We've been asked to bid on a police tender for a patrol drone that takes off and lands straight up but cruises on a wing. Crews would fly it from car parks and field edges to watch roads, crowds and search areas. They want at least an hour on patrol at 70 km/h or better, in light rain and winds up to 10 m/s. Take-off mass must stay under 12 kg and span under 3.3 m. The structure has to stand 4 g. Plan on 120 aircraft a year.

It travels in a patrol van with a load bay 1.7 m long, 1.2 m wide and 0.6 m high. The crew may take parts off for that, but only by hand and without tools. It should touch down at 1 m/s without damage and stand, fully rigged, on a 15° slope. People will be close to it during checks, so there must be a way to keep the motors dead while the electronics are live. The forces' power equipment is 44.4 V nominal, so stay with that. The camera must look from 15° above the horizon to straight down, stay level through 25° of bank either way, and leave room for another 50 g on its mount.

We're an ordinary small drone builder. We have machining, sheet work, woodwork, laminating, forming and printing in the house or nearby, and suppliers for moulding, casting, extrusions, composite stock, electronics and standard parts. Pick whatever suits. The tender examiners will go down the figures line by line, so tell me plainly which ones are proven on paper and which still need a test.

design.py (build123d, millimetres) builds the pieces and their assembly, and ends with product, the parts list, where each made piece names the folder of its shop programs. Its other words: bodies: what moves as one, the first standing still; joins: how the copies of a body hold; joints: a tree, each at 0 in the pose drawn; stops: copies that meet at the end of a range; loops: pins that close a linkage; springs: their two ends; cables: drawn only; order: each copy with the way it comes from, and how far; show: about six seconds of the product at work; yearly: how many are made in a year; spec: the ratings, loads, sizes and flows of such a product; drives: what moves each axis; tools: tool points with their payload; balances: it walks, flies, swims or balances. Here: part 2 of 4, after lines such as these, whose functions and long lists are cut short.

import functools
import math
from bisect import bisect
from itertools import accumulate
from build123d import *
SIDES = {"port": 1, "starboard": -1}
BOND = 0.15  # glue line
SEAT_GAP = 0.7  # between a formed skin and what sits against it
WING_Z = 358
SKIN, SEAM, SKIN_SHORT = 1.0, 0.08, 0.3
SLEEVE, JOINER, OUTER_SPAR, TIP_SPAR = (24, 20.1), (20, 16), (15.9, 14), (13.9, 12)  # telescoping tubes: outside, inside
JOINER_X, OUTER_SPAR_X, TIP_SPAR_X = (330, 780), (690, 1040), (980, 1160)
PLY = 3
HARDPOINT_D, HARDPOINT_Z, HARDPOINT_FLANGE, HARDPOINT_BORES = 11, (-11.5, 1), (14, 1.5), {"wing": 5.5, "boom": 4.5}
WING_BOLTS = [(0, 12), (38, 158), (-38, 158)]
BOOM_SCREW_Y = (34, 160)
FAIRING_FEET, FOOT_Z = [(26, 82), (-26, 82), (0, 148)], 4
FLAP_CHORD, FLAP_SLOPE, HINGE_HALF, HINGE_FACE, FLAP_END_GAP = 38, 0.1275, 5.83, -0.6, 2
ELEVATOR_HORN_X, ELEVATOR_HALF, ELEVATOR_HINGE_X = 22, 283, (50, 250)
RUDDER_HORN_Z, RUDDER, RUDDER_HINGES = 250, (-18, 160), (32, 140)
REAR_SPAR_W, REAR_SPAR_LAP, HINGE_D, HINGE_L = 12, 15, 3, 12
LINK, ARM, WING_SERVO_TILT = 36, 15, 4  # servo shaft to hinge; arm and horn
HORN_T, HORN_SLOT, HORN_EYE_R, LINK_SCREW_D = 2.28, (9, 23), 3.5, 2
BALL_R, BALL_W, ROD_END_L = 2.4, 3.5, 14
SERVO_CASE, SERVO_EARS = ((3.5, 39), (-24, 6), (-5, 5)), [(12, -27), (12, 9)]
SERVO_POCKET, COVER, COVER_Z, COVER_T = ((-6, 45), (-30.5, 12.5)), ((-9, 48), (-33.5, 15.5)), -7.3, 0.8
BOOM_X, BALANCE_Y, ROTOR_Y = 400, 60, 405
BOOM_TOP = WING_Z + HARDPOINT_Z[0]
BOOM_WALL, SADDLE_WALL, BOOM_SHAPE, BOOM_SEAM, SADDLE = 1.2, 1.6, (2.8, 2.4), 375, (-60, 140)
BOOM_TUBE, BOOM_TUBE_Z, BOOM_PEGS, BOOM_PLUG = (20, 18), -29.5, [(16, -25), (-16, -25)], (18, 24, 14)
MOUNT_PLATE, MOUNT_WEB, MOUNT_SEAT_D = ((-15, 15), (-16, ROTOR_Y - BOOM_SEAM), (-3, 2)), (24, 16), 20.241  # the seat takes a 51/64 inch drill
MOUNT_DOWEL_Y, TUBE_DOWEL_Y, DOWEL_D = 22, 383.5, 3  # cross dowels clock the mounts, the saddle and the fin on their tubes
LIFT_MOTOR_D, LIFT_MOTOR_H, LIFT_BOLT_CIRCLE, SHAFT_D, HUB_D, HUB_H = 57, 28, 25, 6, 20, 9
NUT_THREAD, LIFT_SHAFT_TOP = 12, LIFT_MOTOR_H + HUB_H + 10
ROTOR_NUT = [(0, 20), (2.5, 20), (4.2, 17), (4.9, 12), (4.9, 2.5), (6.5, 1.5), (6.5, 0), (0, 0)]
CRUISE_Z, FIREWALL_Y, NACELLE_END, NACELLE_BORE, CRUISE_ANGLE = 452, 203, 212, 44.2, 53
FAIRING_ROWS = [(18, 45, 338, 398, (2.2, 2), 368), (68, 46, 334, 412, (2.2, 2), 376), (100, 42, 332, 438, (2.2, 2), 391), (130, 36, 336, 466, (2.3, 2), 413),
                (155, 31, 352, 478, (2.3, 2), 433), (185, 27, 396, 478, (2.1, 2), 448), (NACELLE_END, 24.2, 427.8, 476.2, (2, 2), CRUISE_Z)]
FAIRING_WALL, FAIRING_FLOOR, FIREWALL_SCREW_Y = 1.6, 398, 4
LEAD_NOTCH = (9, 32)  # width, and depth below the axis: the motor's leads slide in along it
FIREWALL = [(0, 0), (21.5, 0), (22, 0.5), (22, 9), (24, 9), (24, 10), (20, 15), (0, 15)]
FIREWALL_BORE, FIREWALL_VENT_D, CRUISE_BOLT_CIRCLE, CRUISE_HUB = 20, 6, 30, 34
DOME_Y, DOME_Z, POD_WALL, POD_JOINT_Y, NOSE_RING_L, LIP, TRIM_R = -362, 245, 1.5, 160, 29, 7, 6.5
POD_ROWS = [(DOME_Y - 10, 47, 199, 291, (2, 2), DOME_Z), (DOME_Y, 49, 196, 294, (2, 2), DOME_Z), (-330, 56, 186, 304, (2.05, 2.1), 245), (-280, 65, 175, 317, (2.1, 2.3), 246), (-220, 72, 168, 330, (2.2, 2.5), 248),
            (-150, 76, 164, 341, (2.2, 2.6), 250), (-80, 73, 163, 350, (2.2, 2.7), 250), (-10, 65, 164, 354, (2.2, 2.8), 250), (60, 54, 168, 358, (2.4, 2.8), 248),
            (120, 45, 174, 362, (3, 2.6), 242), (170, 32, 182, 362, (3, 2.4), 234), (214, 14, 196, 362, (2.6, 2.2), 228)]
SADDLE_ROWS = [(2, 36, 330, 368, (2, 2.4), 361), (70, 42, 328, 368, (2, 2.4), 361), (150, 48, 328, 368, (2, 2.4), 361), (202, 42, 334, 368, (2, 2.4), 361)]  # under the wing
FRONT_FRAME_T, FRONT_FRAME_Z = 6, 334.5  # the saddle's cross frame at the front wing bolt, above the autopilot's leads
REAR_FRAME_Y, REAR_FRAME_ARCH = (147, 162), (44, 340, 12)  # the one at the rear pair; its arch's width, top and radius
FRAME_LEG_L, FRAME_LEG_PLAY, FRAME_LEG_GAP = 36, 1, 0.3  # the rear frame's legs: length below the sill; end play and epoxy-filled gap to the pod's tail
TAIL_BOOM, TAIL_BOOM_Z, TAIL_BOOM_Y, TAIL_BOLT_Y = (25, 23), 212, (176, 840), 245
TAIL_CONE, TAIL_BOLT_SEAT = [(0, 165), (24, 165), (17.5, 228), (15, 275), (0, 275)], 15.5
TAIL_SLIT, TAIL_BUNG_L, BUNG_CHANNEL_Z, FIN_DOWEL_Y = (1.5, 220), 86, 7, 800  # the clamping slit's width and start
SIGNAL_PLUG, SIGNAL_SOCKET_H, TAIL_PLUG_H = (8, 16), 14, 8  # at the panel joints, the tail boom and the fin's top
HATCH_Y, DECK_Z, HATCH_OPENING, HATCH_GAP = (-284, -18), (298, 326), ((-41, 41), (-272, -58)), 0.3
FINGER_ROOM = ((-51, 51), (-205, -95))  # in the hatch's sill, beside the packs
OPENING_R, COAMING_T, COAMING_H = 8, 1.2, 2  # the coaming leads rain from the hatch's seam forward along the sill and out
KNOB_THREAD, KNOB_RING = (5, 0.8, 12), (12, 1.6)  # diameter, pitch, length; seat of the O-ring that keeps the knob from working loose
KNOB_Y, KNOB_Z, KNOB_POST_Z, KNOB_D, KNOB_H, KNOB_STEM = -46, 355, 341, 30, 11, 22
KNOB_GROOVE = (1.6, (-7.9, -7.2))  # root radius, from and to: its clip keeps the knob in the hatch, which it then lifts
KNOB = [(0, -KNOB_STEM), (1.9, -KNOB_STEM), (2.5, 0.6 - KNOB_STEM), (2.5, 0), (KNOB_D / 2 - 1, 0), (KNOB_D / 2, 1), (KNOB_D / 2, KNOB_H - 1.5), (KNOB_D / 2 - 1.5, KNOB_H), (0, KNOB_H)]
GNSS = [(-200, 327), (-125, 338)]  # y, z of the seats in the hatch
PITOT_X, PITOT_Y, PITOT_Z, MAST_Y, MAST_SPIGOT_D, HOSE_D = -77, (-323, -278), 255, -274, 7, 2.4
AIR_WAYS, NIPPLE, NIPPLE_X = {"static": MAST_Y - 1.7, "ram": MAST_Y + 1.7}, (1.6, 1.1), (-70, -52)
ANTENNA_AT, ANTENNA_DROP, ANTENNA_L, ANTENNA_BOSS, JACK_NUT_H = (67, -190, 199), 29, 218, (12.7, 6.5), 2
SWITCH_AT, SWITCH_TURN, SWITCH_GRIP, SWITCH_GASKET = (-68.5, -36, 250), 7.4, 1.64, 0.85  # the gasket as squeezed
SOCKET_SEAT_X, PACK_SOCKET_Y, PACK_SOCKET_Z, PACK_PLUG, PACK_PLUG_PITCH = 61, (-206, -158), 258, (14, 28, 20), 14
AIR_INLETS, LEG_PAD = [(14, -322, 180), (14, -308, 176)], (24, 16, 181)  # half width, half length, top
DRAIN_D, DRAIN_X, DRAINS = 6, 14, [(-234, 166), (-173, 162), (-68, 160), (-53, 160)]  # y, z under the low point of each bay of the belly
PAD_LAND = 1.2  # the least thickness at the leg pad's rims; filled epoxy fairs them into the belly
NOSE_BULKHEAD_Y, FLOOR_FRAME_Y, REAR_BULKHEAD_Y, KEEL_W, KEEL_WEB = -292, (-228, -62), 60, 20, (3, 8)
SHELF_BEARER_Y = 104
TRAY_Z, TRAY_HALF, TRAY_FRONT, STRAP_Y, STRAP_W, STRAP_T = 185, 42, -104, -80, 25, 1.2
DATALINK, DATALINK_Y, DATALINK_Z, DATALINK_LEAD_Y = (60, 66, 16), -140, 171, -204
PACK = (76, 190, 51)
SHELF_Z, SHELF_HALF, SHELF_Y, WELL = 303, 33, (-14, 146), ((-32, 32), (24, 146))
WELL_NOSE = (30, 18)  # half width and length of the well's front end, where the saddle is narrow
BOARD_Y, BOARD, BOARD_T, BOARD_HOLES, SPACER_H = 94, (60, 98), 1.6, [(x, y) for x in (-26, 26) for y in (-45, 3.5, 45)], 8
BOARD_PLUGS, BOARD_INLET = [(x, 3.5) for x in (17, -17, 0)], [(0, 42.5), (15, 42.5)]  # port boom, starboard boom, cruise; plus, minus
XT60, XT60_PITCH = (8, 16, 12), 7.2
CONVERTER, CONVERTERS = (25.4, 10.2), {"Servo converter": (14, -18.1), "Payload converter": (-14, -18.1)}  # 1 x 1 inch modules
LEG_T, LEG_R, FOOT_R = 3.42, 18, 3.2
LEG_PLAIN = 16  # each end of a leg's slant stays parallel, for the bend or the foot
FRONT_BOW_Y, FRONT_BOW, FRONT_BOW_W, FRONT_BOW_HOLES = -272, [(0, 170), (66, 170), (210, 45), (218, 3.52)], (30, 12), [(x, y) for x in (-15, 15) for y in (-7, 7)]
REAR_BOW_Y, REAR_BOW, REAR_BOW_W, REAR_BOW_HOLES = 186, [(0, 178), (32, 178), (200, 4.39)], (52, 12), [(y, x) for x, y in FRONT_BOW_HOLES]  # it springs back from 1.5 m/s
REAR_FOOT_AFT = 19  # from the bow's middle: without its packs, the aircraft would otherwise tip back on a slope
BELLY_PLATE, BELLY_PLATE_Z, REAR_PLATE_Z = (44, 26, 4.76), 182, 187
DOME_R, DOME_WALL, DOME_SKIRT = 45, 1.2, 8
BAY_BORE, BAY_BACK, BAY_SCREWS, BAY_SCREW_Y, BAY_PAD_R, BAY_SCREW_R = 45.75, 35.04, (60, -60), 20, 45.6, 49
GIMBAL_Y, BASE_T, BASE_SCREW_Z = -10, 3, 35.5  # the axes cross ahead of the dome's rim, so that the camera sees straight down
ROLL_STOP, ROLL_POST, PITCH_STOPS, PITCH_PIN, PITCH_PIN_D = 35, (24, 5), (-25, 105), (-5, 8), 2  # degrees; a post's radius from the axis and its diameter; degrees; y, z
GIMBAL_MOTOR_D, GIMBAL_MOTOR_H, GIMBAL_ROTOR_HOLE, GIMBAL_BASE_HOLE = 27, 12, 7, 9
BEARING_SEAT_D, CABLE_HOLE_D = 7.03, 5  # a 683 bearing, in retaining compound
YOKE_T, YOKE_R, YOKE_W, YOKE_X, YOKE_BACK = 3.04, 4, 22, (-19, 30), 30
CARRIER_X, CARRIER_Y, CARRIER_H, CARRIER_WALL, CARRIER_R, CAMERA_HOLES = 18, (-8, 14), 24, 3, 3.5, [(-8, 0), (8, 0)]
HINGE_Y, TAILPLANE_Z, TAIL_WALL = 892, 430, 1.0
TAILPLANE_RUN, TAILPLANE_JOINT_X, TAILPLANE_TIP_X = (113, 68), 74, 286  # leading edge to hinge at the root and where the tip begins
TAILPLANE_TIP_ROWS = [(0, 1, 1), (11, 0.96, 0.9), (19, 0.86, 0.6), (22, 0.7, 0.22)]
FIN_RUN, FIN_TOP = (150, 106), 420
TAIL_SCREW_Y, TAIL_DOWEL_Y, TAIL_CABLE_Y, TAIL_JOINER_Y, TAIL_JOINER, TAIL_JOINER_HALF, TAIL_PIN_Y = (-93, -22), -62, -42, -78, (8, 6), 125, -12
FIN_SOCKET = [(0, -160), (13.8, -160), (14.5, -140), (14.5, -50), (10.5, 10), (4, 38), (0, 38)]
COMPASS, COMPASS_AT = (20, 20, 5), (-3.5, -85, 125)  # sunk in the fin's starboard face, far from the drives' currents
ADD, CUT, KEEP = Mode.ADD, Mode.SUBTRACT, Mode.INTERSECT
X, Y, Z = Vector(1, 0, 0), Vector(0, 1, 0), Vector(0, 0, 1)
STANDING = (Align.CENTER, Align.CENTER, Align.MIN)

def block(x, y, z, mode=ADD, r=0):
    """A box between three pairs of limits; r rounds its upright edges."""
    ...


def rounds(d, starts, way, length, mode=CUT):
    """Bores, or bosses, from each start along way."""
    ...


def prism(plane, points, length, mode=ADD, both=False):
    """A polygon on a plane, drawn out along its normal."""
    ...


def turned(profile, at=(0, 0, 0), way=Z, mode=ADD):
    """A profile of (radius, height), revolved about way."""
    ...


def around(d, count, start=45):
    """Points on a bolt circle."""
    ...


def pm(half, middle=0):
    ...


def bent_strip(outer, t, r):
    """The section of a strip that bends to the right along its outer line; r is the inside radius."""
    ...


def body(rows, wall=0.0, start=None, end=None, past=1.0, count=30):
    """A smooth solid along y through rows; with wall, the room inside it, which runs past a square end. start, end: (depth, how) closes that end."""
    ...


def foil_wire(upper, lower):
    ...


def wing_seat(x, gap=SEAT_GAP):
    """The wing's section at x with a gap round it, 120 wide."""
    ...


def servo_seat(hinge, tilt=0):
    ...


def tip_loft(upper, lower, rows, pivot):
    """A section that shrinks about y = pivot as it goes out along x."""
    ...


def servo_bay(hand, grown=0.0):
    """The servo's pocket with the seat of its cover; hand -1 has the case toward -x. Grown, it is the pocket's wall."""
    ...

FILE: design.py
# Fairing and firewall


def make_fairing():
    shape = lambda wall: body(tuple(FAIRING_ROWS), wall, start=(32, "dome"), count=34)
    screw = (FIREWALL_Y + FIREWALL_SCREW_Y, CRUISE_Z)
    with BuildPart() as room:
        add(shape(FAIRING_WALL))
        block(pm(60), (FIREWALL_Y - 2, 230), (400, 500), CUT)
        block(pm(60), (70, 120), (FAIRING_FLOOR, FAIRING_FLOOR + 2.5), CUT)
        block(pm(60), (140, 156), (FAIRING_FLOOR, FAIRING_FLOOR + 2.5), CUT)
    with BuildPart() as fairing:
        add(shape(0))
        add(room.part, mode=CUT)
        block(pm(60), (0, 230), (300, WING_Z + 2), CUT)
        add(wing_seat(0).moved(Pos(0, 0, WING_Z)), mode=CUT)
        feet = [(x, y, WING_Z + FOOT_Z) for x, y in FAIRING_FEET]
        rounds(10, feet, Z, FAIRING_FLOOR + 1 - WING_Z - FOOT_Z, ADD)
        rounds(5, feet, Z, 10)
        rounds(NACELLE_BORE, [(0, 230, CRUISE_Z)], -Y, 80)
        block(pm(LEAD_NOTCH[0] / 2), (FIREWALL_Y - 3, 230), (CRUISE_Z - LEAD_NOTCH[1], CRUISE_Z), CUT)
        rounds(3.4, [(-40, *screw)], X, 80)
        for side in SIDES.values():
            rounds(6.4, [(side * 23.8, *screw)], X * side, 5)
            rounds(8, [(side * 18, y, 385) for y in (117, 128, 139)], (side, -0.4, 0), 28)  # cooling air in
            rounds(8, [(side * 15, FIREWALL_Y - 14, CRUISE_Z + z) for z in (-11, 0, 11)], (side, 0.5, 0), 18)  # and out, behind the motor's bell
    return fairing.part


def make_firewall():  # z aft from the motor's face
    with BuildPart() as wall:
        turned(FIREWALL)
        Hole(FIREWALL_BORE / 2)
        rounds(4.5, around(CRUISE_BOLT_CIRCLE, 4), Z, 20)
        rounds(FIREWALL_VENT_D, around(CRUISE_BOLT_CIRCLE, 2, 90), Z, 20)
        rounds(3, [(-30, 0, FIREWALL_SCREW_Y)], X, 60)
    return wall.part


# Pod

DECK_SLOPE = (DECK_Z[1] - DECK_Z[0]) / (HATCH_Y[1] - HATCH_Y[0])
SILL_Z, TONGUE_Z = DECK_Z[1], 307
ANTENNA_WAY = Vector(math.cos(math.radians(ANTENNA_DROP)), 0, -math.sin(math.radians(ANTENNA_DROP)))
SWITCH_WAY = Vector(-math.cos(math.radians(SWITCH_TURN)), math.sin(math.radians(SWITCH_TURN)), 0)
BAY_SCREW_WAYS = [Vector(math.sin(math.radians(a)), 0, -math.cos(math.radians(a))) for a in BAY_SCREWS]
DOME_CENTRE = Vector(0, DOME_Y, DOME_Z)
WING_BOLT_SEATS = [(x, y, BOOM_TOP) for x, y in WING_BOLTS]


def pod_body(wall=0.0):
    return body(tuple(POD_ROWS), wall, end=(14, "z"), count=40)


def pod_liner():
    """The room inside the shells, less the glue line: the fittings are cut from it."""
    return pod_body(POD_WALL + BOND)


def saddle_body(wall=0.0):
    return body(tuple(SADDLE_ROWS), wall, start=(18, "z"), end=(30, "z"), count=30)


def above_sill(grown=0.0):
    """In side view, what lies above the shells' top edge: the hatch and, behind it, the wing's saddle."""
    front, back, sill = HATCH_Y[0] - grown, POD_JOINT_Y + 20, SILL_Z - grown
    corner = (front, DECK_Z[0] - grown * (1 + DECK_SLOPE))
    with BuildSketch() as opening:
        Polygon(corner, (HATCH_Y[1], sill), (back, sill), (back, 365), (front, 365), align=None)
        fillet(opening.vertices().sort_by(Axis.Y)[0], TRIM_R + grown)
    return opening.sketch


def leg_notch(grown=0.0):
    """In side view, the opening in the belly for the front legs' pad."""
    with BuildSketch() as notch:
        with Locations((FRONT_BOW_Y, LEG_PAD[2] - 15)):
            RectangleRounded(2 * (LEG_PAD[1] + grown), 30 + 2 * grown, TRIM_R + grown)
    return notch.sketch


def through(side_view, mode):
    extrude(Plane.YZ * side_view, 100, both=True, mode=mode)


def shell_holes(side):
    """A point outside the shell, the way in and the diameter of each drilled hole."""
    screw = BAY_SCREW_WAYS[side < 0]
    holes = [(DOME_CENTRE + Y * BAY_SCREW_Y + screw * 59, -screw, 7.5), *((Vector(side * x, y, z), Vector(-0.25 * side, 0.2, 1).normalized(), 6) for x, y, z in AIR_INLETS)]
    holes += [(Vector(side * DRAIN_X, y, z), Z, DRAIN_D) for y, z in DRAINS]
    if side > 0:
        return holes + [(Vector(ANTENNA_AT) + ANTENNA_WAY * 2, -ANTENNA_WAY, ANTENNA_BOSS[0] + 0.3)]
    return holes + [(Vector(SWITCH_AT) + SWITCH_WAY * 3, -SWITCH_WAY, 12.2), (Vector(-70, MAST_Y, PITOT_Z), X, MAST_SPIGOT_D + 0.2)]


def make_pod_shell(side):
    with BuildPart() as shell:
        add(pod_body())
        add(pod_body(POD_WALL), mode=CUT)
        block((side * SEAM, side * 100), (DOME_Y, POD_JOINT_Y - SEAM), (100, 364), KEEP)
        through(above_sill(), CUT)
        through(leg_notch(), CUT)
        for at, inward, d in shell_holes(side):
            rounds(d, [at], inward, 12)
    return shell.part


def under_wing(gap):
    block(pm(100), (-16, 300), (WING_Z - 1.3 - gap, 400), CUT)
    add(wing_seat(0, gap).moved(Pos(0, 0, WING_Z)), mode=CUT)


@functools.cache
def pod_outline(y):
    """The liner's section at y, on the plane y = 0."""
    front = pod_liner() & Solid.make_box(400, 20, 400, Plane((-200, y, 0)))
    return front.faces().filter_by(Plane.XZ).sort_by(Axis.Y)[0].moved(Pos(0, -y, 0))


def seam_strip(y, z=(150, 200)):
    """A lap behind the shells' seam, with a web along it. It is drawn first, and then trimmed to the liner with the rest of its piece."""
    with BuildPart(mode=Mode.PRIVATE) as web:
        block(pm(KEEL_WEB[0] / 2), y, z)
        add(pod_body(2 * POD_WALL).moved(Pos(0, 0, KEEL_WEB[1])), mode=CUT)
    block(pm(KEEL_W / 2), y, z)
    add(pod_body(2 * POD_WALL), mode=CUT)
    add(web.part)


def make_keel_strip(y):
    with BuildPart() as strip:
        seam_strip((y[0] + BOND, y[1] - BOND))
        add(pod_liner(), mode=KEEP)
    return strip.part


def make_middle_keel():
    return make_keel_strip((FLOOR_FRAME_Y[1] + PLY, REAR_BULKHEAD_Y))


def make_rear_keel():
    return make_keel_strip((REAR_BULKHEAD_Y + PLY, POD_JOINT_Y - LIP))


def make_nose_ring():  # the camera unit's socket
    with BuildPart() as ring:
        add(pod_liner())
        block(pm(100), (DOME_Y, DOME_Y + NOSE_RING_L), (100, 400), KEEP)
        turned([(0, -1), (BAY_BORE + 0.8, -1), (BAY_BORE, 2), (BAY_BORE, 26), (42, 26), (42, 32), (0, 32)], DOME_CENTRE, Y, CUT)
        for way in BAY_SCREW_WAYS:
            rounds(3.2, [DOME_CENTRE + Y * BAY_SCREW_Y], way, 70)
            rounds(7.4, [DOME_CENTRE + Y * BAY_SCREW_Y + way * BAY_SCREW_R], way, 20)
    return ring.part


def belly(hull, top):
    """The hull below top. Its last stretch is upright, so that the rim ends in a land and not in a feather edge."""
    with BuildPart(mode=Mode.PRIVATE) as low:
        add(hull)
        block(pm(100), pm(40, FRONT_BOW_Y), (100, top - PAD_LAND), KEEP)
        extrude(low.faces().filter_by(Plane.XY).sort_by(Axis.Z)[-1], PAD_LAND, dir=Z)
    return low.part


def make_leg_pad():
    half, long, top = LEG_PAD
    with BuildPart() as strip:
        seam_strip((DOME_Y + NOSE_RING_L + BOND, FLOOR_FRAME_Y[0] - BOND))
        add(pod_liner(), mode=KEEP)
    with BuildPart() as flange:
        add(belly(pod_liner(), BELLY_PLATE_Z + 5.5))
        block(pm(38), pm(long + 5, FRONT_BOW_Y), (150, 200), KEEP)
        add(strip.part)
    with BuildPart() as pad:
        add(belly(pod_body(), top - BOND))
        block(pm(half), pm(long + 1, FRONT_BOW_Y), (FRONT_BOW[0][1], top))
        through(leg_notch(-BOND), KEEP)
        add(flange.part)
        block(pm(BELLY_PLATE[0] / 2 + BOND), pm(BELLY_PLATE[1] / 2 + BOND, FRONT_BOW_Y), (BELLY_PLATE_Z, 200), CUT, r=3)
        rounds(4.5, [(x, FRONT_BOW_Y + y, 160) for x, y in FRONT_BOW_HOLES], Z, 25)
    return pad.part


def make_hatch_frame():  # the hatch's sill, with the knob's post and the shelf's front bearer
    bearer = (HATCH_Y[1] - 5, SHELF_Y[0] + 6)
    with BuildPart() as room:
        add(pod_body(POD_WALL + 2.2))
        through(above_sill(3.5), CUT)
    with BuildPart() as coaming:
        for opening in (HATCH_OPENING, FINGER_ROOM):
            block(*((low - COAMING_T, high + COAMING_T) for low, high in opening), (250, 364), r=OPENING_R + COAMING_T)
        through(above_sill(1), KEEP)
        through(above_sill(-COAMING_H), CUT)
    with BuildPart() as frame:
        add(pod_liner())
        block(pm(100), (-300, HATCH_Y[1]), (250, 364), KEEP)
        through(above_sill(15), KEEP)
        through(above_sill(), CUT)
        add(room.part, mode=CUT)
        add(coaming.part)
        for opening in (HATCH_OPENING, FINGER_ROOM):
            block(*opening, (DECK_Z[0] - 4, 400), CUT, r=OPENING_R)
        block(pm(10.4), (HATCH_Y[0] - 7, HATCH_Y[0] + 1), (TONGUE_Z - 2.5, TONGUE_Z + 2.7), CUT)
        rounds(12, [(0, KNOB_Y, 320)], Z, KNOB_POST_Z - 320, ADD)
        rounds(6, [(0, KNOB_Y, KNOB_POST_Z)], -Z, 11)
        block(pm(31), bearer, (SHELF_Z - 3.5, SHELF_Z - BOND))
        block(pm(31), (bearer[0], HATCH_Y[1]), (SHELF_Z - 1, SILL_Z - 2))
        block(pm(20), (bearer[0], HATCH_Y[1]), (SHELF_Z + 5, SILL_Z - 5), CUT)
    return frame.part


def make_wing_saddle():
    front = HATCH_Y[1] + BOND
    arch_w, arch_top, arch_r = REAR_FRAME_ARCH
    with BuildPart() as frames:  # they tie the wing bolts' bosses to the walls
        block(pm(100), REAR_FRAME_Y, (250, 400))
        with BuildSketch(Plane.XZ):
            with Locations((0, arch_top)):
                RectangleRounded(arch_w, 150, arch_r, align=(Align.CENTER, Align.MAX))
        extrude(amount=-300, mode=CUT)
        block(pm(100), pm(FRONT_FRAME_T / 2, WING_BOLTS[0][1]), (FRONT_FRAME_Z, 400))
    with BuildPart() as legs:  # the rear frame laps the shells and, behind that, the lip of the pod's tail
        for hull, end in ((pod_liner(), POD_JOINT_Y - LIP), (pod_body(2 * POD_WALL + FRAME_LEG_GAP), POD_JOINT_Y)):
            add(hull)
            block(pm(100), (REAR_FRAME_Y[0], end - FRAME_LEG_PLAY), (SILL_Z - FRAME_LEG_L, SILL_Z + 2), KEEP)
    with BuildPart() as room:
        add(pod_body(2 * POD_WALL))
        add(saddle_body(POD_WALL))
        under_wing(SEAT_GAP + 2.2)
        block(pm(100), (-400, front + 2), (SILL_Z, 400), CUT)
        rounds(15, WING_BOLT_SEATS, -Z, 12)
        rounds(15, WING_BOLT_SEATS, Z, 20)
        add(frames.part, mode=CUT)
    with BuildPart() as lip:
        add(pod_liner())
        block(pm(100), (front, POD_JOINT_Y - 10), (SILL_Z - LIP, SILL_Z + 2), KEEP)
    with BuildPart() as saddle:
        add(pod_body())
        block(pm(100), (front, 300), (SILL_Z + 0.12, 400), KEEP)
        add(saddle_body())
        add(lip.part)
        add(legs.part)
        for along in (Z, -Z):  # the rear bosses run up to the wing, and wall in its hardpoints
            rounds(14, WING_BOLT_SEATS[1:], along, 12, ADD)
        under_wing(SEAT_GAP)
        add(room.part, mode=CUT)
        block(pm(WELL_NOSE[0]), WELL[1], (335, 400), CUT, r=5)
        block(WELL[0], (WELL[1][0] + WELL_NOSE[1], WELL[1][1]), (335, 400), CUT, r=5)
        rounds(HARDPOINT_D + 0.6, WING_BOLT_SEATS, Z, 20)
        rounds(6, WING_BOLT_SEATS, -Z, 10.5)
    return saddle.part


def make_pod_tail():  # with the rear legs' pad and the tail boom's socket, which is slit so that its bolt clamps the boom
    long, wide = (size / 2 for size in BELLY_PLATE[:2])
    with BuildPart() as room:
        add(pod_body(POD_WALL))
        block(pm(100), (-400, POD_JOINT_Y + 3), (100, 400), CUT)
        add(pod_body(2 * POD_WALL))
        block(pm(100), (POD_JOINT_Y - 20, 300), (100, SILL_Z - 2), KEEP)
        rounds(31, [(0, TAIL_BOOM_Y[0] - 11, TAIL_BOOM_Z)], Y, 110)
    with BuildPart() as lip:
        add(pod_liner())
        block(pm(100), (POD_JOINT_Y - LIP, POD_JOINT_Y + 2), (100, SILL_Z - 4), KEEP)
    with BuildPart() as tail:
        add(pod_body())
        block(pm(100), (POD_JOINT_Y + SEAM, 300), (100, SILL_Z), KEEP)
        add(lip.part)
        turned(TAIL_CONE, (0, 0, TAIL_BOOM_Z), Y)
        add(room.part, mode=CUT)
        block(pm(wide + 4), pm(long + 3, REAR_BOW_Y), (REAR_BOW[0][1], TAIL_BOOM_Z - 7), r=5)  # the pad props the socket
        block(pm(wide + BOND), (POD_JOINT_Y - 20, REAR_BOW_Y + long + BOND), (REAR_PLATE_Z, REAR_PLATE_Z + BELLY_PLATE[2] + 0.3), CUT, r=3)
        rounds(4.5, [(x, REAR_BOW_Y + y, REAR_BOW[0][1]) for x, y in REAR_BOW_HOLES], Z, 18)
        rounds(TAIL_BOOM[0] + 0.2, [(0, TAIL_BOOM_Y[0], TAIL_BOOM_Z)], Y, 120)
        turned([(0, -1), (TAIL_BOOM[0] / 2, -1), (TAIL_BOOM[0] / 2 + 2, 1), (0, 1)], (0, TAIL_CONE[-1][1], TAIL_BOOM_Z), Y, CUT)
        block(pm(SIGNAL_PLUG[1] / 2 + BOND), pm(SIGNAL_SOCKET_H, TAIL_BOOM_Y[0]), pm(SIGNAL_PLUG[0] / 2 + BOND, TAIL_BOOM_Z), CUT)
        rounds(4.2, [(-30, TAIL_BOLT_Y, TAIL_BOOM_Z)], X, 60)
        for side in SIDES.values():
            rounds(13, [(side * TAIL_BOLT_SEAT, TAIL_BOLT_Y, TAIL_BOOM_Z)], X * side, 10)
            rounds(7, [(side * 18, POD_JOINT_Y + 12, z) for z in (248, 262, 276)], (side, 0.5, 0), 22)  # cooling outlets
        block(pm(TAIL_SLIT[0] / 2), (TAIL_SLIT[1], 300), (150, TAIL_BOOM_Z), CUT)
        rounds(3, [(0, TAIL_SLIT[1], TAIL_BOOM_Z)], -Z, 30)
    return tail.part


def make_tail_bung():  # holds the tail's plug, and is solid round the bolt so that the tube isn't crushed
    bolt = TAIL_BOLT_Y - TAIL_BOOM_Y[0]
    with BuildPart() as bung:
        rounds(TAIL_BOOM[1] - 2 * BOND, [(0, 0, 0)], Z, TAIL_BUNG_L, ADD)
        chamfer(bung.edges().filter_by(GeomType.CIRCLE), 0.5)
        block(*(pm(size / 2 + BOND) for size in SIGNAL_PLUG[::-1]), (0, TAIL_PLUG_H), CUT)
        rounds(19.5, [(0, 0, TAIL_PLUG_H)], Z, 2 * bolt - TAIL_BUNG_L - TAIL_PLUG_H)
        for y in pm(BUNG_CHANNEL_Z):
            block(pm(5), pm(2.25, y), (2 * TAIL_PLUG_H, TAIL_BUNG_L), CUT, r=2.2)
        rounds(4.1, [(-20, 0, bolt)], X, 40)
    return bung.part


def make_pitot_mast():  # ram air and static air each run round a corner to a nipple
    head = (PITOT_X, MAST_Y, PITOT_Z)
    with BuildPart() as mast:
        with BuildSketch(Plane.YZ.offset(PITOT_X)):
            with Locations(head[1:]):
                Ellipse(10, 3.8)
        extrude(amount=15)
        add(pod_body(-SEAT_GAP), mode=CUT)
        turned([(0, -24), (3, -24), (4.5, -16), (4.5, 6), (2, 15), (0, 15)], head, Y)
        rounds(MAST_SPIGOT_D, [head], X, 17, ADD)
        rounds(4.15, [(PITOT_X, PITOT_Y[1], PITOT_Z)], -Y, 40)
        for d, y in zip((3.4, 2.1), AIR_WAYS.values()):
            rounds(d, [(PITOT_X, y + 1, PITOT_Z)], -Y, 10)
            rounds(NIPPLE[0] + 0.1, [(PITOT_X, y, PITOT_Z)], X, 20)
    return mast.part


def make_antenna_boss():
    d, deep = ANTENNA_BOSS
    with BuildPart() as boss:
        rounds(24, [ANTENNA_AT], -ANTENNA_WAY, deep, ADD)
        add(pod_liner(), mode=KEEP)
        rounds(d, [ANTENNA_AT], -ANTENNA_WAY, deep, ADD)
        rounds(6.6, [ANTENNA_AT], -ANTENNA_WAY, deep)
    return boss.part


def make_socket_seat():  # the packs' sockets stand upright in it, under the hatch
    wide, long, high = PACK_PLUG
    with BuildPart() as seat:
        block((SOCKET_SEAT_X - wide / 2, 100), (PACK_SOCKET_Y[0] - long / 2 - 2, PACK_SOCKET_Y[1] + long / 2 + 2), (PACK_SOCKET_Z - high - 2, PACK_SOCKET_Z - 4))
        block((0, SOCKET_SEAT_X + 8), (PACK_SOCKET_Y[0] + long / 2 + 2, PACK_SOCKET_Y[1] - long / 2 - 2), (200, 300), CUT)
        for y in PACK_SOCKET_Y:
            block((0, SOCKET_SEAT_X + BOND), pm(long / 2 + BOND, y), (PACK_SOCKET_Z - high, 300), CUT)
            block((0, SOCKET_SEAT_X - 3), pm(long / 2 + BOND, y), (200, 300), CUT)
        add(pod_liner(), mode=KEEP)
    return seat.part


def make_datalink_seat():  # on the belly's seam, ahead of the tray; the packs slide over the datalink on its two rails
    front, inside = FLOOR_FRAME_Y[0] + PLY + BOND, DATALINK[0] / 2 + 1
    with BuildPart() as seat:
        seam_strip((front, FLOOR_FRAME_Y[1] - BOND))
        for side in SIDES.values():
            block((side * inside, side * (inside + 3)), (front, TRAY_FRONT + 8), (150, TRAY_Z + PLY))
            block(pm(inside + 1), pm(5, DATALINK_Y + side * 22), (150, DATALINK_Z))
        add(pod_liner(), mode=KEEP)
        block(pm(inside), (front, DATALINK_Y + DATALINK[1] / 2 + 1), (DATALINK_Z, 200), CUT)
        block(pm(50), (TRAY_FRONT - BOND, 0), (TRAY_Z - BOND, 200), CUT)
        block(pm(50), pm(8, DATALINK_LEAD_Y), (DATALINK_Z + 6.5, 200), CUT)  # for the leads
    return seat.part


def make_hatch():
    with BuildPart() as room:
        add(pod_body(POD_WALL))
        block(pm(100), (HATCH_Y[0] + 3, HATCH_Y[1] - 2), (250, 400), KEEP)
        rounds(12, [(0, KNOB_Y, KNOB_POST_Z)], Z, 30)
        for y, z in GNSS:
            rounds(24, [(0, y, z)], Z, 30)
    with BuildPart() as hatch:
        add(pod_body())
        block(pm(100), (-300, HATCH_Y[1] - HATCH_GAP), (250, 364), KEEP)
        through(above_sill(-HATCH_GAP), KEEP)
        rounds(26, [(0, KNOB_Y, KNOB_Z - 6)], Z, 6, ADD)
        add(room.part, mode=CUT)
        rounds(5.5, [(0, KNOB_Y, 330)], Z, 40)
        rounds(KNOB_RING[0], [(0, KNOB_Y, KNOB_Z)], -Z, KNOB_RING[1])
        block(pm(3.8), (KNOB_Y - 12, KNOB_Y + 3.8), pm(1, KNOB_Z + sum(KNOB_GROOVE[1]) / 2), CUT, r=3.5)  # for the knob's clip
        block(pm(10), (HATCH_Y[0] - 6, HATCH_Y[0] + 1), (TONGUE_Z, TONGUE_Z + 2.5), r=2)
    return hatch.part


def make_hatch_knob():
    root, (low, high) = KNOB_GROOVE
    with BuildPart() as knob:
        turned(KNOB)
        turned([(root, low), (4, low), (4, high), (root, high)], mode=CUT)
    return knob.part


def bulkhead(y, top):
    """A plywood frame from y to y + PLY that fits the narrower of its two faces."""
    narrow = y if y < -130 else y + PLY
    extrude(pod_outline(narrow), PLY, dir=Y)
    block(pm(100), pm(10), (top, 400), CUT)


def make_nose_bulkhead():
    with BuildPart() as frame:
        bulkhead(NOSE_BULKHEAD_Y, 286)
        block(pm(100), pm(10), (100, BELLY_PLATE_Z + 12), CUT)
        rounds(20, [(0, 0, DOME_Z)], Y, PLY)
        rounds(28, [(x, 0, 220) for x in pm(32)], Y, PLY)
    return frame.part


def make_floor_frame(y):  # the packs land on the front one, and the tray lies on the rear one
    top = TRAY_Z + PLY * (y < TRAY_FRONT)
    with BuildPart() as frame:
        bulkhead(y, top)
        rounds(8, [(x, 0, top - 8) for x in (-19.5, -6.5, 6.5, 19.5)], Y, PLY)
    return frame.part


def make_rear_bulkhead():  # the packs' end stop
    with BuildPart() as frame:
        bulkhead(REAR_BULKHEAD_Y, SHELF_Z - BOND)
        block(pm(20.1), pm(10), (TRAY_Z - 0.1, TRAY_Z + PLY + 0.1), CUT)
        rounds(30, [(0, 0, TRAY_Z + 25)], Y, PLY)
        rounds(8, [(x, 0, TRAY_Z - 7.5) for x in pm(6.5)], Y, PLY)
        for side in SIDES.values():
            block((side * PACK[0] / 2, side * 70), pm(10), (208, 260), CUT)  # for the cables and the long strap
            block((side * 32, side * 70), pm(10), (253, 284), CUT)  # the packs' sockets pass here on their leads
    return frame.part


def make_shelf_bearer():  # under the power board's plugs
    heights = (SHELF_Z - 16, SHELF_Z - BOND)
    with BuildPart() as bearer:
        block(pm(100), (SHELF_BEARER_Y, SHELF_BEARER_Y + 6), heights)
        for side in SIDES.values():
            block((side * SHELF_HALF, side * 100), pm(6, SHELF_BEARER_Y), heights)
        add(pod_liner(), mode=KEEP)
    return bearer.part


def make_battery_tray():
    with BuildPart() as tray:
        block(pm(PACK[0] / 2), (STRAP_Y, REAR_BULKHEAD_Y), (0, PLY), r=4)
        block(pm(TRAY_HALF), (TRAY_FRONT, FLOOR_FRAME_Y[1] + 8), (0, PLY), r=4)
        block(pm(20), (REAR_BULKHEAD_Y - 5, REAR_BULKHEAD_Y + PLY), (0, PLY))
        for side in SIDES.values():
            block((side * PACK[0] / 2, side * 50), pm(STRAP_W / 2 + 1, STRAP_Y), (0, PLY), CUT)
        for y in ((-50, -6), (4, 48)):
            block(pm(24), y, (0, PLY), CUT, r=10)
    return tray.part


def make_avionics_shelf():
    with BuildPart() as shelf:
        block(pm(SHELF_HALF), SHELF_Y, (0, PLY), r=4)
        for y in ((REAR_BULKHEAD_Y + 10, SHELF_BEARER_Y - 2), (SHELF_BEARER_Y + 8, SHELF_Y[1] - 5)):
            block(pm(20), y, (0, PLY), CUT, r=4)
        rounds(3.4, [(x, BOARD_Y + y, 0) for x, y in BOARD_HOLES], Z, PLY)
    return shelf.part


def make_converter():
    with BuildPart() as converter:
        block(pm(CONVERTER[0] / 2), pm(CONVERTER[0] / 2), (0, CONVERTER[1]), r=1)
    return converter.part


def make_power_board():
    with BuildPart() as board:
        block(pm(BOARD[0] / 2), pm(BOARD[1] / 2), (0, BOARD_T), r=3)
        rounds(3.2, BOARD_HOLES, Z, BOARD_T)
        rounds(4.4, BOARD_INLET, Z, BOARD_T)
        rounds(4.5, [(x, y + pole) for x, y in BOARD_PLUGS for pole in pm(XT60_PITCH / 2)], Z, BOARD_T)
    return board.part


def both_halves(line):
    return [(-x, z) for x, z in line[:0:-1]] + line[1:]


def make_leg_bow(line, widths, holes, aft=0):
    """Two legs in one strip, which narrows down each slant to a foot that lies aft of its middle."""
    root, foot = widths[0] / 2, widths[1] / 2
    with BuildPart() as bow:
        extrude(Plane.XZ * bent_strip(both_halves(line), LEG_T, LEG_R), root, both=True)
        for side in SIDES.values():
            top, knee = (Vector(side * x, 0, z) for x, z in line[1:3])
            slant, run = Plane(top, knee - top, (knee - top).cross(Y)), (knee - top).length
            for edge in (1, -1):
                prism(slant.offset(-40), [(LEG_PLAIN, edge * root), (run - LEG_PLAIN, edge * foot + aft), (run + 60, edge * foot + aft), (run + 60, edge * 40), (LEG_PLAIN, edge * 40)], 80, CUT)
        rounds(4.5, [(x, y, line[0][1]) for x, y in holes], -Z, LEG_T)
    return bow.part


def make_front_legs():
    return make_leg_bow(FRONT_BOW, FRONT_BOW_W, FRONT_BOW_HOLES)


def make_rear_legs():
    return make_leg_bow(REAR_BOW, REAR_BOW_W, REAR_BOW_HOLES, REAR_FOOT_AFT)


def make_belly_plate():
    with BuildPart() as plate:
        block(pm(BELLY_PLATE[0] / 2), pm(BELLY_PLATE[1] / 2), (0, BELLY_PLATE[2]), r=4)
        rounds(4, FRONT_BOW_HOLES, Z, BELLY_PLATE[2])
    return plate.part


# Camera unit

DOME_DRAFT = 0.3  # over the skirt
YOKE_LINE = [(YOKE_X[0] - YOKE_T, -YOKE_W / 2), (YOKE_X[0] - YOKE_T, YOKE_BACK + YOKE_T), (YOKE_X[1] + YOKE_T, YOKE_BACK + YOKE_T), (YOKE_X[1] + YOKE_T, -YOKE_W / 2)]
YOKE_CABLE_Y = 20


def dome_solid(r, skirt):
    with BuildPart() as solid:
        with BuildSketch(Plane.XZ):
            with BuildLine():
                CenterArc((0, 0), r, 0, 90)
                Polyline((0, r), (0, -skirt), (r + DOME_DRAFT * skirt / DOME_SKIRT, -skirt), (r, 0))
            make_face()
        revolve(axis=Axis.Z)
    return solid.part


def make_dome():  # z forward
    with BuildPart() as dome:
        add(dome_solid(DOME_R, DOME_SKIRT))
        add(dome_solid(DOME_R - DOME_WALL, DOME_SKIRT + 1), mode=CUT)
    return dome.part

def make_camera_bay():  # its greased O-ring, squeezed by an eighth, keeps rain out of the pod; it is pushed out through the nose bulkhead's holes
    spigot, land = DOME_R - DOME_WALL - BOND, BAY_BORE - 0.2
    bosses = [(0, BAY_BACK, z) for z in pm(BASE_SCREW_Z)]
    with BuildPart() as bay:
        turned([(41.5, 0), (spigot, 0), (spigot + DOME_DRAFT, DOME_SKIRT + 0.3), (land, DOME_SKIRT + 0.3), (land, 10.5), (44, 10.5), (44, 13.2), (land, 13.2), (land, 25.5), (land - 0.5, 26),
                (41.5, 26), (41.5, BAY_BACK), (39.5, BAY_BACK), (39, BAY_BACK - 0.5), (39, 16), (41.5, 10)], way=Y)
        rounds(9, bosses, -Y, 9, ADD)
        rounds(4, bosses, -Y, 6)
        for way in BAY_SCREW_WAYS:  # pads keep the bay central on its O-ring; the inserts' holes are blind
            rounds(7, [Y * BAY_SCREW_Y + way * BAY_PAD_R], -way, 2, ADD)
            rounds(4, [Y * BAY_SCREW_Y + way * BAY_PAD_R], -way, 5)
    return bay.part


def make_gimbal_base():  # the bay's back: the gimbal comes out with it. Its posts stop the roll, and its holes vent the dome
    r, d = ROLL_POST
    angle = math.radians(ROLL_STOP) + math.asin((YOKE_W + d) / 2 / r)
    with BuildPart() as base:
        turned([(37, 0), (38.8, 0), (38.8, -2), (37, -2)], Y * BAY_BACK, Y)
        block(pm(6), (0, 50), pm(50), CUT)
        turned([(0, 0), (41.5, 0), (41.5, BASE_T - 1), (40.5, BASE_T), (0, BASE_T)], Y * BAY_BACK, Y)
        rounds(d, [(r * math.cos(angle), BAY_BACK, z) for z in pm(r * math.sin(angle))], -Y, GIMBAL_MOTOR_H + YOKE_T, ADD)
        rounds(6, [Y * BAY_BACK], Y, BASE_T)
        rounds(5, [(18, BAY_BACK, 0)], Y, BASE_T)
        rounds(2.2, [(0, BAY_BACK, z) for z in pm(GIMBAL_BASE_HOLE)], Y, BASE_T)
        rounds(3.4, [(0, BAY_BACK, z) for z in pm(BASE_SCREW_Z)], Y, BASE_T)
    return base.part


def pitch_notch():
    """In side view, the gap in the yoke's rim whose ends stop the carrier's pin."""
    r, middle = math.hypot(*PITCH_PIN), math.atan2(*PITCH_PIN[::-1])
    low, high = (middle + math.radians(stop) + math.copysign(math.asin(PITCH_PIN_D / 2 / r), stop) for stop in PITCH_STOPS)
    with BuildSketch() as notch:
        Polygon((0, 0), *((YOKE_W * math.cos(a), YOKE_W * math.sin(a)) for a in (low, (low + high) / 2, high)), align=None)
        Circle(7.5, mode=CUT)
    return notch.sketch


def make_yoke():
    with BuildPart() as yoke:
        extrude(bent_strip(YOKE_LINE, YOKE_T, YOKE_R), YOKE_W / 2, both=True)
        with BuildSketch(Plane.YZ):
            with Locations((40 - YOKE_W / 2, 0)):
                SlotOverall(80, YOKE_W)
        extrude(amount=40, both=True, mode=KEEP)
        extrude(Plane.YZ * pitch_notch(), 40, dir=-X, mode=CUT)
        rounds(BEARING_SEAT_D, [(0, 0, 0)], -X, 40)
        rounds(CABLE_HOLE_D, [(0, 0, 0), (0, YOKE_CABLE_Y, 0)], X, 40)
        rounds(2.2, [(0, y, 0) for y in pm(GIMBAL_BASE_HOLE)], X, 40)
        rounds(CABLE_HOLE_D, [(0, 0, 0)], Y, 40)
        rounds(2.2, [(0, 0, z) for z in pm(GIMBAL_ROTOR_HOLE)], Y, 40)
    return yoke.part


def make_camera_carrier():
    inner = CARRIER_X - CARRIER_WALL
    with BuildPart() as carrier:
        block(pm(CARRIER_X), CARRIER_Y, pm(CARRIER_H / 2), r=1)
        block(pm(inner), (-30, CARRIER_Y[1] - CARRIER_WALL), pm(CARRIER_H), CUT, r=CARRIER_R)
        rounds(CABLE_HOLE_D, [(0, 0, 0)], X, 20)
        rounds(2.2, [(0, 0, z) for z in pm(GIMBAL_ROTOR_HOLE)], X, 20)
        rounds(3, [(0, 0, 0)], -X, 20)
        rounds(PITCH_PIN_D + 0.03, [(0, *PITCH_PIN)], -X, 20)
        rounds(4.5, [(0, 0, z) for z in pm(GIMBAL_ROTOR_HOLE)], -X, 20)  # for the driver
        rounds(2.2, [(x, 0, z) for x, z in CAMERA_HOLES], Y, 20)
    return carrier.part


# Tail

FIN_HEIGHT = FIN_TOP - TAIL_BOOM_Z
ELEVATOR_AT = Pos(ELEVATOR_HORN_X, 0, 0)
RUDDER_AT = Location(Plane((0, 0, RUDDER_HORN_Z - TAIL_BOOM_Z), x_dir=Z, z_dir=-X))


def tail_foil(x, run, side, inset=0.0):
    """One side of a symmetric section whose leading edge is run ahead of the hinge; inset, it ends just behind the hinge."""
    high = HINGE_HALF + 0.04 * run
    tail = 4 if inset else FLAP_CHORD
    poles = [(inset - run, 0), (inset - run, 0.55 * high - 1.6 * inset), (-0.8 * run - inset, high - 0.9 * inset), (-0.4 * run, high - inset), (0, HINGE_HALF - inset), (tail, HINGE_HALF - inset - FLAP_SLOPE * tail)]
    return [Vector(x, y, side * z) for y, z in poles]


def tail_panel(stations, inset=0.0):
    return Solid.make_loft([foil_wire(*(tail_foil(x, run, side, inset) for side in (1, -1))) for x, run in stations])


def tailplane_run(x):
    """The leading edge is an arc at the root, then a straight line to the tip."""
    slope = (TAILPLANE_RUN[0] - TAILPLANE_RUN[1]) / (TAILPLANE_TIP_X - TAILPLANE_JOINT_X / 2)
    return TAILPLANE_RUN[0] - slope * (abs(x) - TAILPLANE_JOINT_X / 2 if abs(x) >= TAILPLANE_JOINT_X else x * x / (2 * TAILPLANE_JOINT_X))


def tailplane_panel(xs, inset=0.0):
    return tail_panel([(x, tailplane_run(x)) for x in xs], inset)


def make_tailplane_centre():
    half, seat = TAILPLANE_JOINT_X, servo_seat(ELEVATOR_AT)
    under = FIN_TOP - TAILPLANE_Z
    hinges = [(x, 0, 0) for x in pm(ELEVATOR_HINGE_X[0])]
    with BuildPart() as room:
        add(tailplane_panel((3 - half, 0, half - 3), TAIL_WALL))
        block(pm(half), pm(5.5, TAIL_JOINER_Y), pm(20), CUT)
        block((-7, half), (TAIL_JOINER_Y, 10), pm(20), CUT)
        block(pm(7), (-200, 10), pm(20), CUT)
        block(pm(half), (-3, 10), pm(20), CUT)
        block(pm(4, -ELEVATOR_HINGE_X[0]), (-HINGE_L - 2, 0), pm(20), CUT)
        block((-half, 12 - half), pm(4, TAIL_PIN_Y), pm(20), CUT)
    with BuildPart() as centre:
        add(tailplane_panel((-half, 0, half)))
        block(pm(100), (HINGE_FACE, 50), pm(20), CUT)
        block(pm(7), (TAIL_SCREW_Y[0] - 8, TAIL_SCREW_Y[1] + 10), (under, 0), r=6)
        add(room.part, mode=CUT)
        add(servo_bay(1).moved(seat), mode=CUT)
        rounds(6, [(-half, y, 0) for y in (-94, -55, -30)], X, 5)  # for the powder
        rounds(6, [(half, -94, 0)], -X, 5)
        rounds(TAIL_JOINER[0] + 0.15, [(-half, TAIL_JOINER_Y, 0)], X, 2 * half)
        for side in SIDES.values():
            rounds(3.1, [(side * half, TAIL_PIN_Y, 0)], -X * side, 8)
        rounds(HINGE_D + 0.1, hinges, -Y, HINGE_L + 0.5)
        rounds(4.5, [(0, y, under) for y in TAIL_SCREW_Y], Z, 30)
        rounds(8, [(0, y, 3) for y in TAIL_SCREW_Y], Z, 30)
        rounds(3.2, [(0, TAIL_DOWEL_Y, under)], Z, 6)
        block((-4, 20), pm(3, TAIL_CABLE_Y), (-6, 4), CUT)
        block(pm(SIGNAL_PLUG[0] / 2 + BOND), pm(SIGNAL_PLUG[1] / 2 + BOND, TAIL_CABLE_Y), (under, under + TAIL_PLUG_H), CUT)
    return centre.part


def make_tailplane_half():  # the same piece on both sides
    root, tip = TAILPLANE_JOINT_X, TAILPLANE_TIP_X
    with BuildPart() as room:
        add(tailplane_panel((root + 2, tip - 2), TAIL_WALL))
        block((0, 400), (-2.2, 10), pm(20), CUT)
        block((0, TAIL_JOINER_HALF + 3), pm(5.5, TAIL_JOINER_Y), pm(20), CUT)
        block((0, root + 11), pm(4, TAIL_PIN_Y), pm(20), CUT)
        block(pm(4, ELEVATOR_HINGE_X[1]), (-HINGE_L - 2, 0), pm(20), CUT)
        block(pm(0.6, (root + tip) / 2), (-80, -20), pm(20), CUT)
    with BuildPart() as half:
        add(tailplane_panel((root, tip)))
        add(tip_loft(*(tail_foil(tip, TAILPLANE_RUN[1], side) for side in (1, -1)), TAILPLANE_TIP_ROWS, 10))
        block((0, ELEVATOR_HALF + FLAP_END_GAP), (HINGE_FACE, 50), pm(20), CUT)
        add(room.part, mode=CUT)
        rounds(TAIL_JOINER[0] + 0.15, [(root, TAIL_JOINER_Y, 0)], X, TAIL_JOINER_HALF + 1 - root)
        rounds(3.1, [(root, TAIL_PIN_Y, 0)], X, 9)
        rounds(5, [(root, y, 0) for y in (-94, -55, -30)], X, 4)  # for the powder
        rounds(HINGE_D + 0.1, [(ELEVATOR_HINGE_X[1], 0, 0)], -Y, HINGE_L + 0.5)
    return half.part


def make_fin():  # from the tail boom's axis at the hinge line
    upright, seat = Location(Plane((0, 0, 0), x_dir=Z, z_dir=-X)), servo_seat(RUDDER_AT)
    run = lambda z: FIN_RUN[0] + (FIN_RUN[1] - FIN_RUN[0]) * z / FIN_HEIGHT
    hinges = [(RUDDER_AT * Pos(x, 0, 0)).position for x in RUDDER_HINGES]
    tube_end, (floor, *compass) = TAIL_BOOM_Y[1] - HINGE_Y, COMPASS_AT
    with BuildPart() as room:
        add(tail_panel([(z, run(z)) for z in (17, FIN_HEIGHT - 13)], TAIL_WALL + 0.2).moved(upright))
        block(pm(20), (-2.5, 10), (0, 300), CUT)
        add(servo_bay(1, 1.0).moved(seat), mode=CUT)
        block((-20, floor + 1.2), *(pm(COMPASS[0] / 2 + 1.4, at) for at in compass), CUT)
        for at in hinges:
            block(pm(20), (-HINGE_L - 2, 0), pm(4, at.Z), CUT)
    with BuildPart() as fin:
        add(tail_panel([(z, run(z)) for z in (0, FIN_HEIGHT)]).moved(upright))
        block(pm(20), (HINGE_FACE, 50), (RUDDER_HORN_Z - TAIL_BOOM_Z + RUDDER[0] - FLAP_END_GAP, 300), CUT)
        turned(FIN_SOCKET, way=Y)
        add(room.part, mode=CUT)
        add(servo_bay(1).moved(seat), mode=CUT)
        block((-20, floor), *(pm(COMPASS[0] / 2 + 0.2, at) for at in compass), CUT)
        rounds(6, [COMPASS_AT], X, 2)
        rounds(TAIL_BOOM[0] + 0.2, [(0, tube_end, 0)], -Y, 150)
        rounds(DOWEL_D + 0.1, [(-20, FIN_DOWEL_Y - HINGE_Y, 0)], X, 40)
        turned([(0, tube_end - 1), (11, tube_end - 1), (11, -30), (7, 10), (0, 14)], way=Y, mode=CUT)
        block(pm(3.5), (tube_end + 2, tube_end + 40), (0, 21), CUT)
        block(pm(3.5), (-18, -8), (0, 30), CUT)
        rounds(5, [(seat * Pos(SERVO_POCKET[0][1] - 1, -9, 0)).position], Z, 8)
        rounds(HINGE_D + 0.1, hinges, -Y, HINGE_L + 0.5)
        rounds(5, [(0, y, FIN_HEIGHT) for y in TAIL_SCREW_Y], -Z, 10)
        rounds(3.1, [(0, TAIL_DOWEL_Y, FIN_HEIGHT)], -Z, 7)
        block(pm(SIGNAL_PLUG[0] / 2 + BOND), pm(SIGNAL_PLUG[1] / 2 + BOND, TAIL_CABLE_Y), pm(SIGNAL_SOCKET_H + 1, FIN_HEIGHT), CUT)
    return fin.part


# Bought parts

HEADS = {"ISO4762": {3: (5.5, 3), 4: (7, 4), 5: (8.5, 5)}, "ISO7380": {3: (5.7, 1.65), 4: (7.6, 2.2)}, "ISO7045": {2: (4, 1.6), 3: (5.6, 2.4)}, "TAPPING": {2.2: (4.2, 1.83)}}
KEYS = {3: 2.5, 4: 3, 5: 4}


def screw(standard, d, length):
    across, high = HEADS[standard][d]
    crown = {"ISO4762": [(across / 2, 0.9 * high), (0.45 * across, high)], "ISO7380": [(across / 2, 0.15 * high), (0.45 * across, 0.4 * high), (0.22 * across, high)]}
    point = [(0.1 * d, -length), (d / 2, 0.8 * d - length)] if standard == "TAPPING" else [(0.38 * d, -length), (d / 2, 0.12 * d - length)]
    with BuildPart() as fastener:
        turned([(0, -length), *point, (d / 2, 0), (across / 2, 0), *crown.get(standard, [(across / 2, 0.5 * high), (0.32 * across, high)]), (0, high)])
        with BuildSketch(Plane.XY.offset(high)):
            if standard in crown:
                RegularPolygon((KEYS[d] - 0.5 * (standard == "ISO7380")) / 2, 6, major_radius=False)
            else:
                Rectangle(0.5 * across, 0.12 * across)
                Rectangle(0.12 * across, 0.5 * across)
        extrude(amount=-0.55 * high, mode=CUT)
    return fastener.part


def tube(size, length, z=0):
    """A tube, washer, ring or insert: outside and inside diameter."""
    with BuildPart() as ring:
        rounds(size[0], [(0, 0, z)], Z, length, ADD)
        Hole(size[1] / 2)
    return ring.part


def dowel(d, length):
    with BuildPart() as pin:
        turned([(0, 0), (0.4 * d, 0), (d / 2, 0.1 * d), (d / 2, length - 0.1 * d), (0.4 * d, length), (0, length)])
    return pin.part


def hexagon(flats, d, high, collar=0):
    """A spacer or, with a collar, a nylon-insert nut."""
    with BuildPart() as nut:
        with BuildSketch():
            RegularPolygon(flats / 2, 6, major_radius=False)
        extrude(amount=high)
        if collar:
            turned([(0, high), (0.47 * flats, high), (0.4 * flats, high + collar), (0, high + collar)])
        Hole(d / 2)
    return nut.part


def make_joiner():  # its free end is chamfered to find the sleeve
    with BuildPart() as joiner:
        add(tube(JOINER, JOINER_X[1] - JOINER_X[0]))
        chamfer(joiner.faces().sort_by(Axis.Z)[0].outer_wire().edges(), 1)
    return joiner.part


def make_boom_tube():  # z aft from its middle, y down
    half = BOOM_SEAM + MOUNT_WEB[1]
    with BuildPart() as boom:
        add(tube(BOOM_TUBE, 2 * half, -half))
        chamfer(boom.edges().filter_by(GeomType.CIRCLE).group_by(SortBy.RADIUS)[-1], 0.4)
        rounds(DOWEL_D + 0.03, [(-20, 0, z) for z in pm(TUBE_DOWEL_Y)], X, 40)
        rounds(DOWEL_D + 0.03, [(0, -20, BOOM_SCREW_Y[0] - BALANCE_Y)], Y, 40)
    return boom.part


def make_tail_boom():
    with BuildPart() as boom:
        add(tube(TAIL_BOOM, TAIL_BOOM_Y[1] - TAIL_BOOM_Y[0]))
        rounds(4.1, [(-20, 0, TAIL_BOLT_Y - TAIL_BOOM_Y[0])], X, 40)
        rounds(DOWEL_D + 0.03, [(-20, 0, FIN_DOWEL_Y - TAIL_BOOM_Y[0])], X, 40)
    return boom.part


def make_rotor_nut():
    with BuildPart() as nut:
        turned(ROTOR_NUT)
        with BuildSketch():
            RegularPolygon(5, 6, major_radius=False)
        extrude(amount=8)
        rounds(SHAFT_D, [(0, 0, 0)], Z, NUT_THREAD)
    return nut.part


def make_knob_clip():
    with BuildPart() as clip:
        add(tube((7, 3.2), 0.6))
        block((0, 4), pm(1.45), (0, 1), CUT)
    return clip.part


def make_pitot_tube():  # z aft from its tip: ram air in the inner tube, static air from the side holes round it
    length = PITOT_Y[1] - PITOT_Y[0]
    with BuildPart() as probe:
        turned([(0.7, 0), (1.2, 0), (2, 2), (2, length), (1.6, length), (1.6, 10), (1, 10), (1, length + 4.8), (0.7, length + 4.8)])
        for way in (X, -X, Y, -Y):
            rounds(0.6, [Z * 14 + way * 1.3], way, 1)
    return probe.part


def wound_stack(r, z):
    """Twelve wound teeth out to r, between the heights z."""
    with BuildSketch(Plane.XY.offset(z[0])) as teeth:
        Circle(0.45 * r)
        with PolarLocations(0.66 * r, 12):
            Rectangle(0.5 * r, 0.2 * r)
        with PolarLocations(0.94 * r, 12):
            Rectangle(0.08 * r, 0.38 * r)
    extrude(teeth.sketch, z[1] - z[0])


def magnet_ring(r, z):
    """Fourteen magnets inside a bell of inner radius r."""
    with BuildSketch(Plane.XY.offset(z[0])) as magnets:
        with PolarLocations(r - 0.8, 14):
            Rectangle(2, 0.33 * r)
    extrude(magnets.sketch, z[1] - z[0])


def make_lift_stator():  # 4 x M3 on a 25 circle
    with BuildPart() as stator:
        turned([(0, 0), (22, 0), (26, 4), (26, 6), (8, 7), (8, 21), (0, 21)])
        wound_stack(24.6, (9, 19))
        rounds(3, around(LIFT_BOLT_CIRCLE, 4), Z, 6)
        rounds(8, around(38, 4, 0), Z, 8)
        turned([(0, 0), (3.9, 0), (3.9, 2.1), (3.03, 2.1), (3.03, 21), (0, 21)], mode=CUT)
    return stator.part


def make_lift_bell():
    r = LIFT_MOTOR_D / 2
    with BuildPart() as bell:
        turned([(0, 0.8), (3.7, 0.8), (3.7, 2), (3, 2), (3, 21.1), (8, 21.1), (8, 22), (r - 1.8, 21), (r - 1.8, 7), (r, 7), (r, 21.5), (r - 3, 24), (HUB_D / 2, 25), (HUB_D / 2, LIFT_MOTOR_H),
                (SHAFT_D / 2, LIFT_MOTOR_H), (SHAFT_D / 2, LIFT_SHAFT_TOP), (0, LIFT_SHAFT_TOP)])
        magnet_ring(r - 1.8, (9, 19))
        rounds(11, [(x, y, 20) for x, y in around(37, 6)], Z, 8)
    return bell.part


def make_cruise_stator():  # 4 x M4 on a 30 circle; z aft from its face
    with BuildPart() as stator:
        turned([(0, 0), (19, 0), (20.5, -2), (20.5, -7), (7, -7), (7, -44), (0, -44)])
        wound_stack(17.3, (-41, -11))
        rounds(4, around(CRUISE_BOLT_CIRCLE, 4), -Z, 6.5)
        rounds(FIREWALL_VENT_D, around(CRUISE_BOLT_CIRCLE, 2, 90), -Z, 8)
        Hole(3.03)
    return stator.part


def make_cruise_bell():
    with BuildPart() as bell:
        turned([(0, -49), (17, -49), (21, -45), (21, -8), (19.4, -8), (19.4, -44.1), (3, -44.1), (3, 0.1), (6, 0.1), (6, CRUISE_HUB - 8), (9, CRUISE_HUB - 5), (9, CRUISE_HUB),
                (SHAFT_D / 2, CRUISE_HUB), (SHAFT_D / 2, CRUISE_HUB + HUB_H + 11), (0, CRUISE_HUB + HUB_H + 11)])
        magnet_ring(19.4, (-41, -11))
        rounds(8, [(x, y, -50) for x, y in around(24, 5)], Z, 7)
    return bell.part


def make_gimbal_stator():
    with BuildPart() as stator:
        turned([(2.6, 0), (GIMBAL_MOTOR_D / 2, 0), (GIMBAL_MOTOR_D / 2, 3.5), (4, 3.5), (4, 8.4), (2.6, 8.4)])
        wound_stack(10.6, (4.5, 7.8))
        rounds(2, [(x, 0, 0) for x in pm(GIMBAL_BASE_HOLE)], Z, 3.5)
        turned([(0, 0), (3.3, 0), (3.3, 1.1), (2.63, 1.1), (2.63, 9), (0, 9)], mode=CUT)
    return stator.part


def make_gimbal_bell():  # on a hollow shaft
    r = GIMBAL_MOTOR_D / 2
    with BuildPart() as bell:
        turned([(2, 0.3), (3.1, 0.3), (3.1, 1), (2.6, 1), (2.6, 8.5), (r - 2.2, 8.5), (r - 2.2, 4), (r, 4), (r, GIMBAL_MOTOR_H - 0.8), (r - 0.8, GIMBAL_MOTOR_H), (2, GIMBAL_MOTOR_H)])
        rounds(2, [(0, y, GIMBAL_MOTOR_H) for y in pm(GIMBAL_ROTOR_HOLE)], -Z, 3.5)
    return bell.part


def make_propeller(rows, sense):
    """Two blades that push toward +z when they turn anticlockwise (1) or clockwise (-1) seen from there."""
    sections = []
    for r, width, angle, thick in rows:
        plane = Plane((r, 0, HUB_H / 2), x_dir=Y, z_dir=X).rotated((sense * angle, 0, 0))
        curve = lambda *poles: Edge.make_bezier(*(plane.from_local_coords((sense * u * width, v * thick)) for u, v in poles))
        sections.append(Wire([curve((0.42, 0), (0.42, 0.75), (-0.1, 0.95), (-0.58, 0)), curve((-0.58, 0), (-0.1, -0.3), (0.42, -0.6), (0.42, 0))]))
    blade = Solid.make_loft(sections)
    with BuildPart() as propeller:
        Cylinder(HUB_D / 2, HUB_H, align=STANDING)
        with PolarLocations(0, 2):
            add(blade)
        Hole(SHAFT_D / 2 + 0.05)
    return propeller.part


def make_servo_case():
    with BuildPart() as case:
        block(*SERVO_CASE, r=1)
        for x, y in SERVO_EARS:
            block(pm(3.5, x), pm(3, y), pm(1), r=1)
        rounds(2.4, [(x, y, -1) for x, y in SERVO_EARS], Z, 2)
        rounds(5.06, [(SERVO_CASE[0][0], 0, 0)], X, 5)
    return case.part


def make_servo_arm():
    with BuildPart() as arm:
        with BuildSketch(Plane.YZ):
            Circle(4)
            with Locations((0, -ARM / 2)):
                SlotCenterToCenter(ARM, 5.5, rotation=90)
            with Locations((0, -ARM)):
                Circle(LINK_SCREW_D / 2, mode=CUT)
        extrude(amount=HORN_T / 2, both=True)
        turned([(0, 0), (3.8, 0), (3.8, 3.4), (2.5, 3.4), (2.5, 8.4), (0, 8.4)], way=X)
    return arm.part


def make_rod_end():  # its shank toward +y
    with BuildPart() as end:
        rounds(6.8, [(-1.3, 0, 0)], X, 2.6, ADD)
        block(pm(1.3), (0, 8), pm(1.6))
        rounds(3.2, [(0, 7, 0)], Y, ROD_END_L - 7, ADD)
        Sphere(BALL_R + 0.04, rotation=(0, 90, 0), mode=CUT)
        rounds(2, [(0, ROD_END_L, 0)], -Y, 7)
    return end.part


def make_rod_end_ball():
    with BuildPart() as ball:
        Sphere(BALL_R, rotation=(0, 90, 0))
        block(pm(BALL_W / 2), pm(5), pm(5), KEEP)
        rounds(LINK_SCREW_D + 0.1, [(-2, 0, 0)], X, 4)
    return ball.part


def make_hinge_fork():
    with BuildPart() as fork:
        Sphere(HINGE_D / 2 - 0.02)
        rounds(HINGE_D, [(0, -0.5, 0)], -Y, HINGE_L - 0.5, ADD)
        block(pm(0.55), (-1.7, 2), pm(2), CUT)
        rounds(1, [(-1, 0, 0)], X, 2, ADD)
    return fork.part


def make_hinge_tongue():
    with BuildPart() as tongue:
        rounds(2.6, [(-0.5, 0, 0)], X, 1, ADD)
        block(pm(0.5), (0, 2), pm(1))
        rounds(HINGE_D, [(0, 1.7, 0)], Y, HINGE_L - 1.7, ADD)
        rounds(1.06, [(-1, 0, 0)], X, 2)
    return tongue.part


def make_controller(size):
    """A speed controller with its finned heat sink up."""
    with BuildPart() as unit:
        block(pm(size[0] / 2), pm(size[1] / 2), (0, size[2]), r=2)
        with Locations((0, 0, size[2])):
            with GridLocations(size[0] / 5.5, 1, 4, 1):
                Box(1.6, size[1] - 12, 5, mode=CUT)
    return unit.part
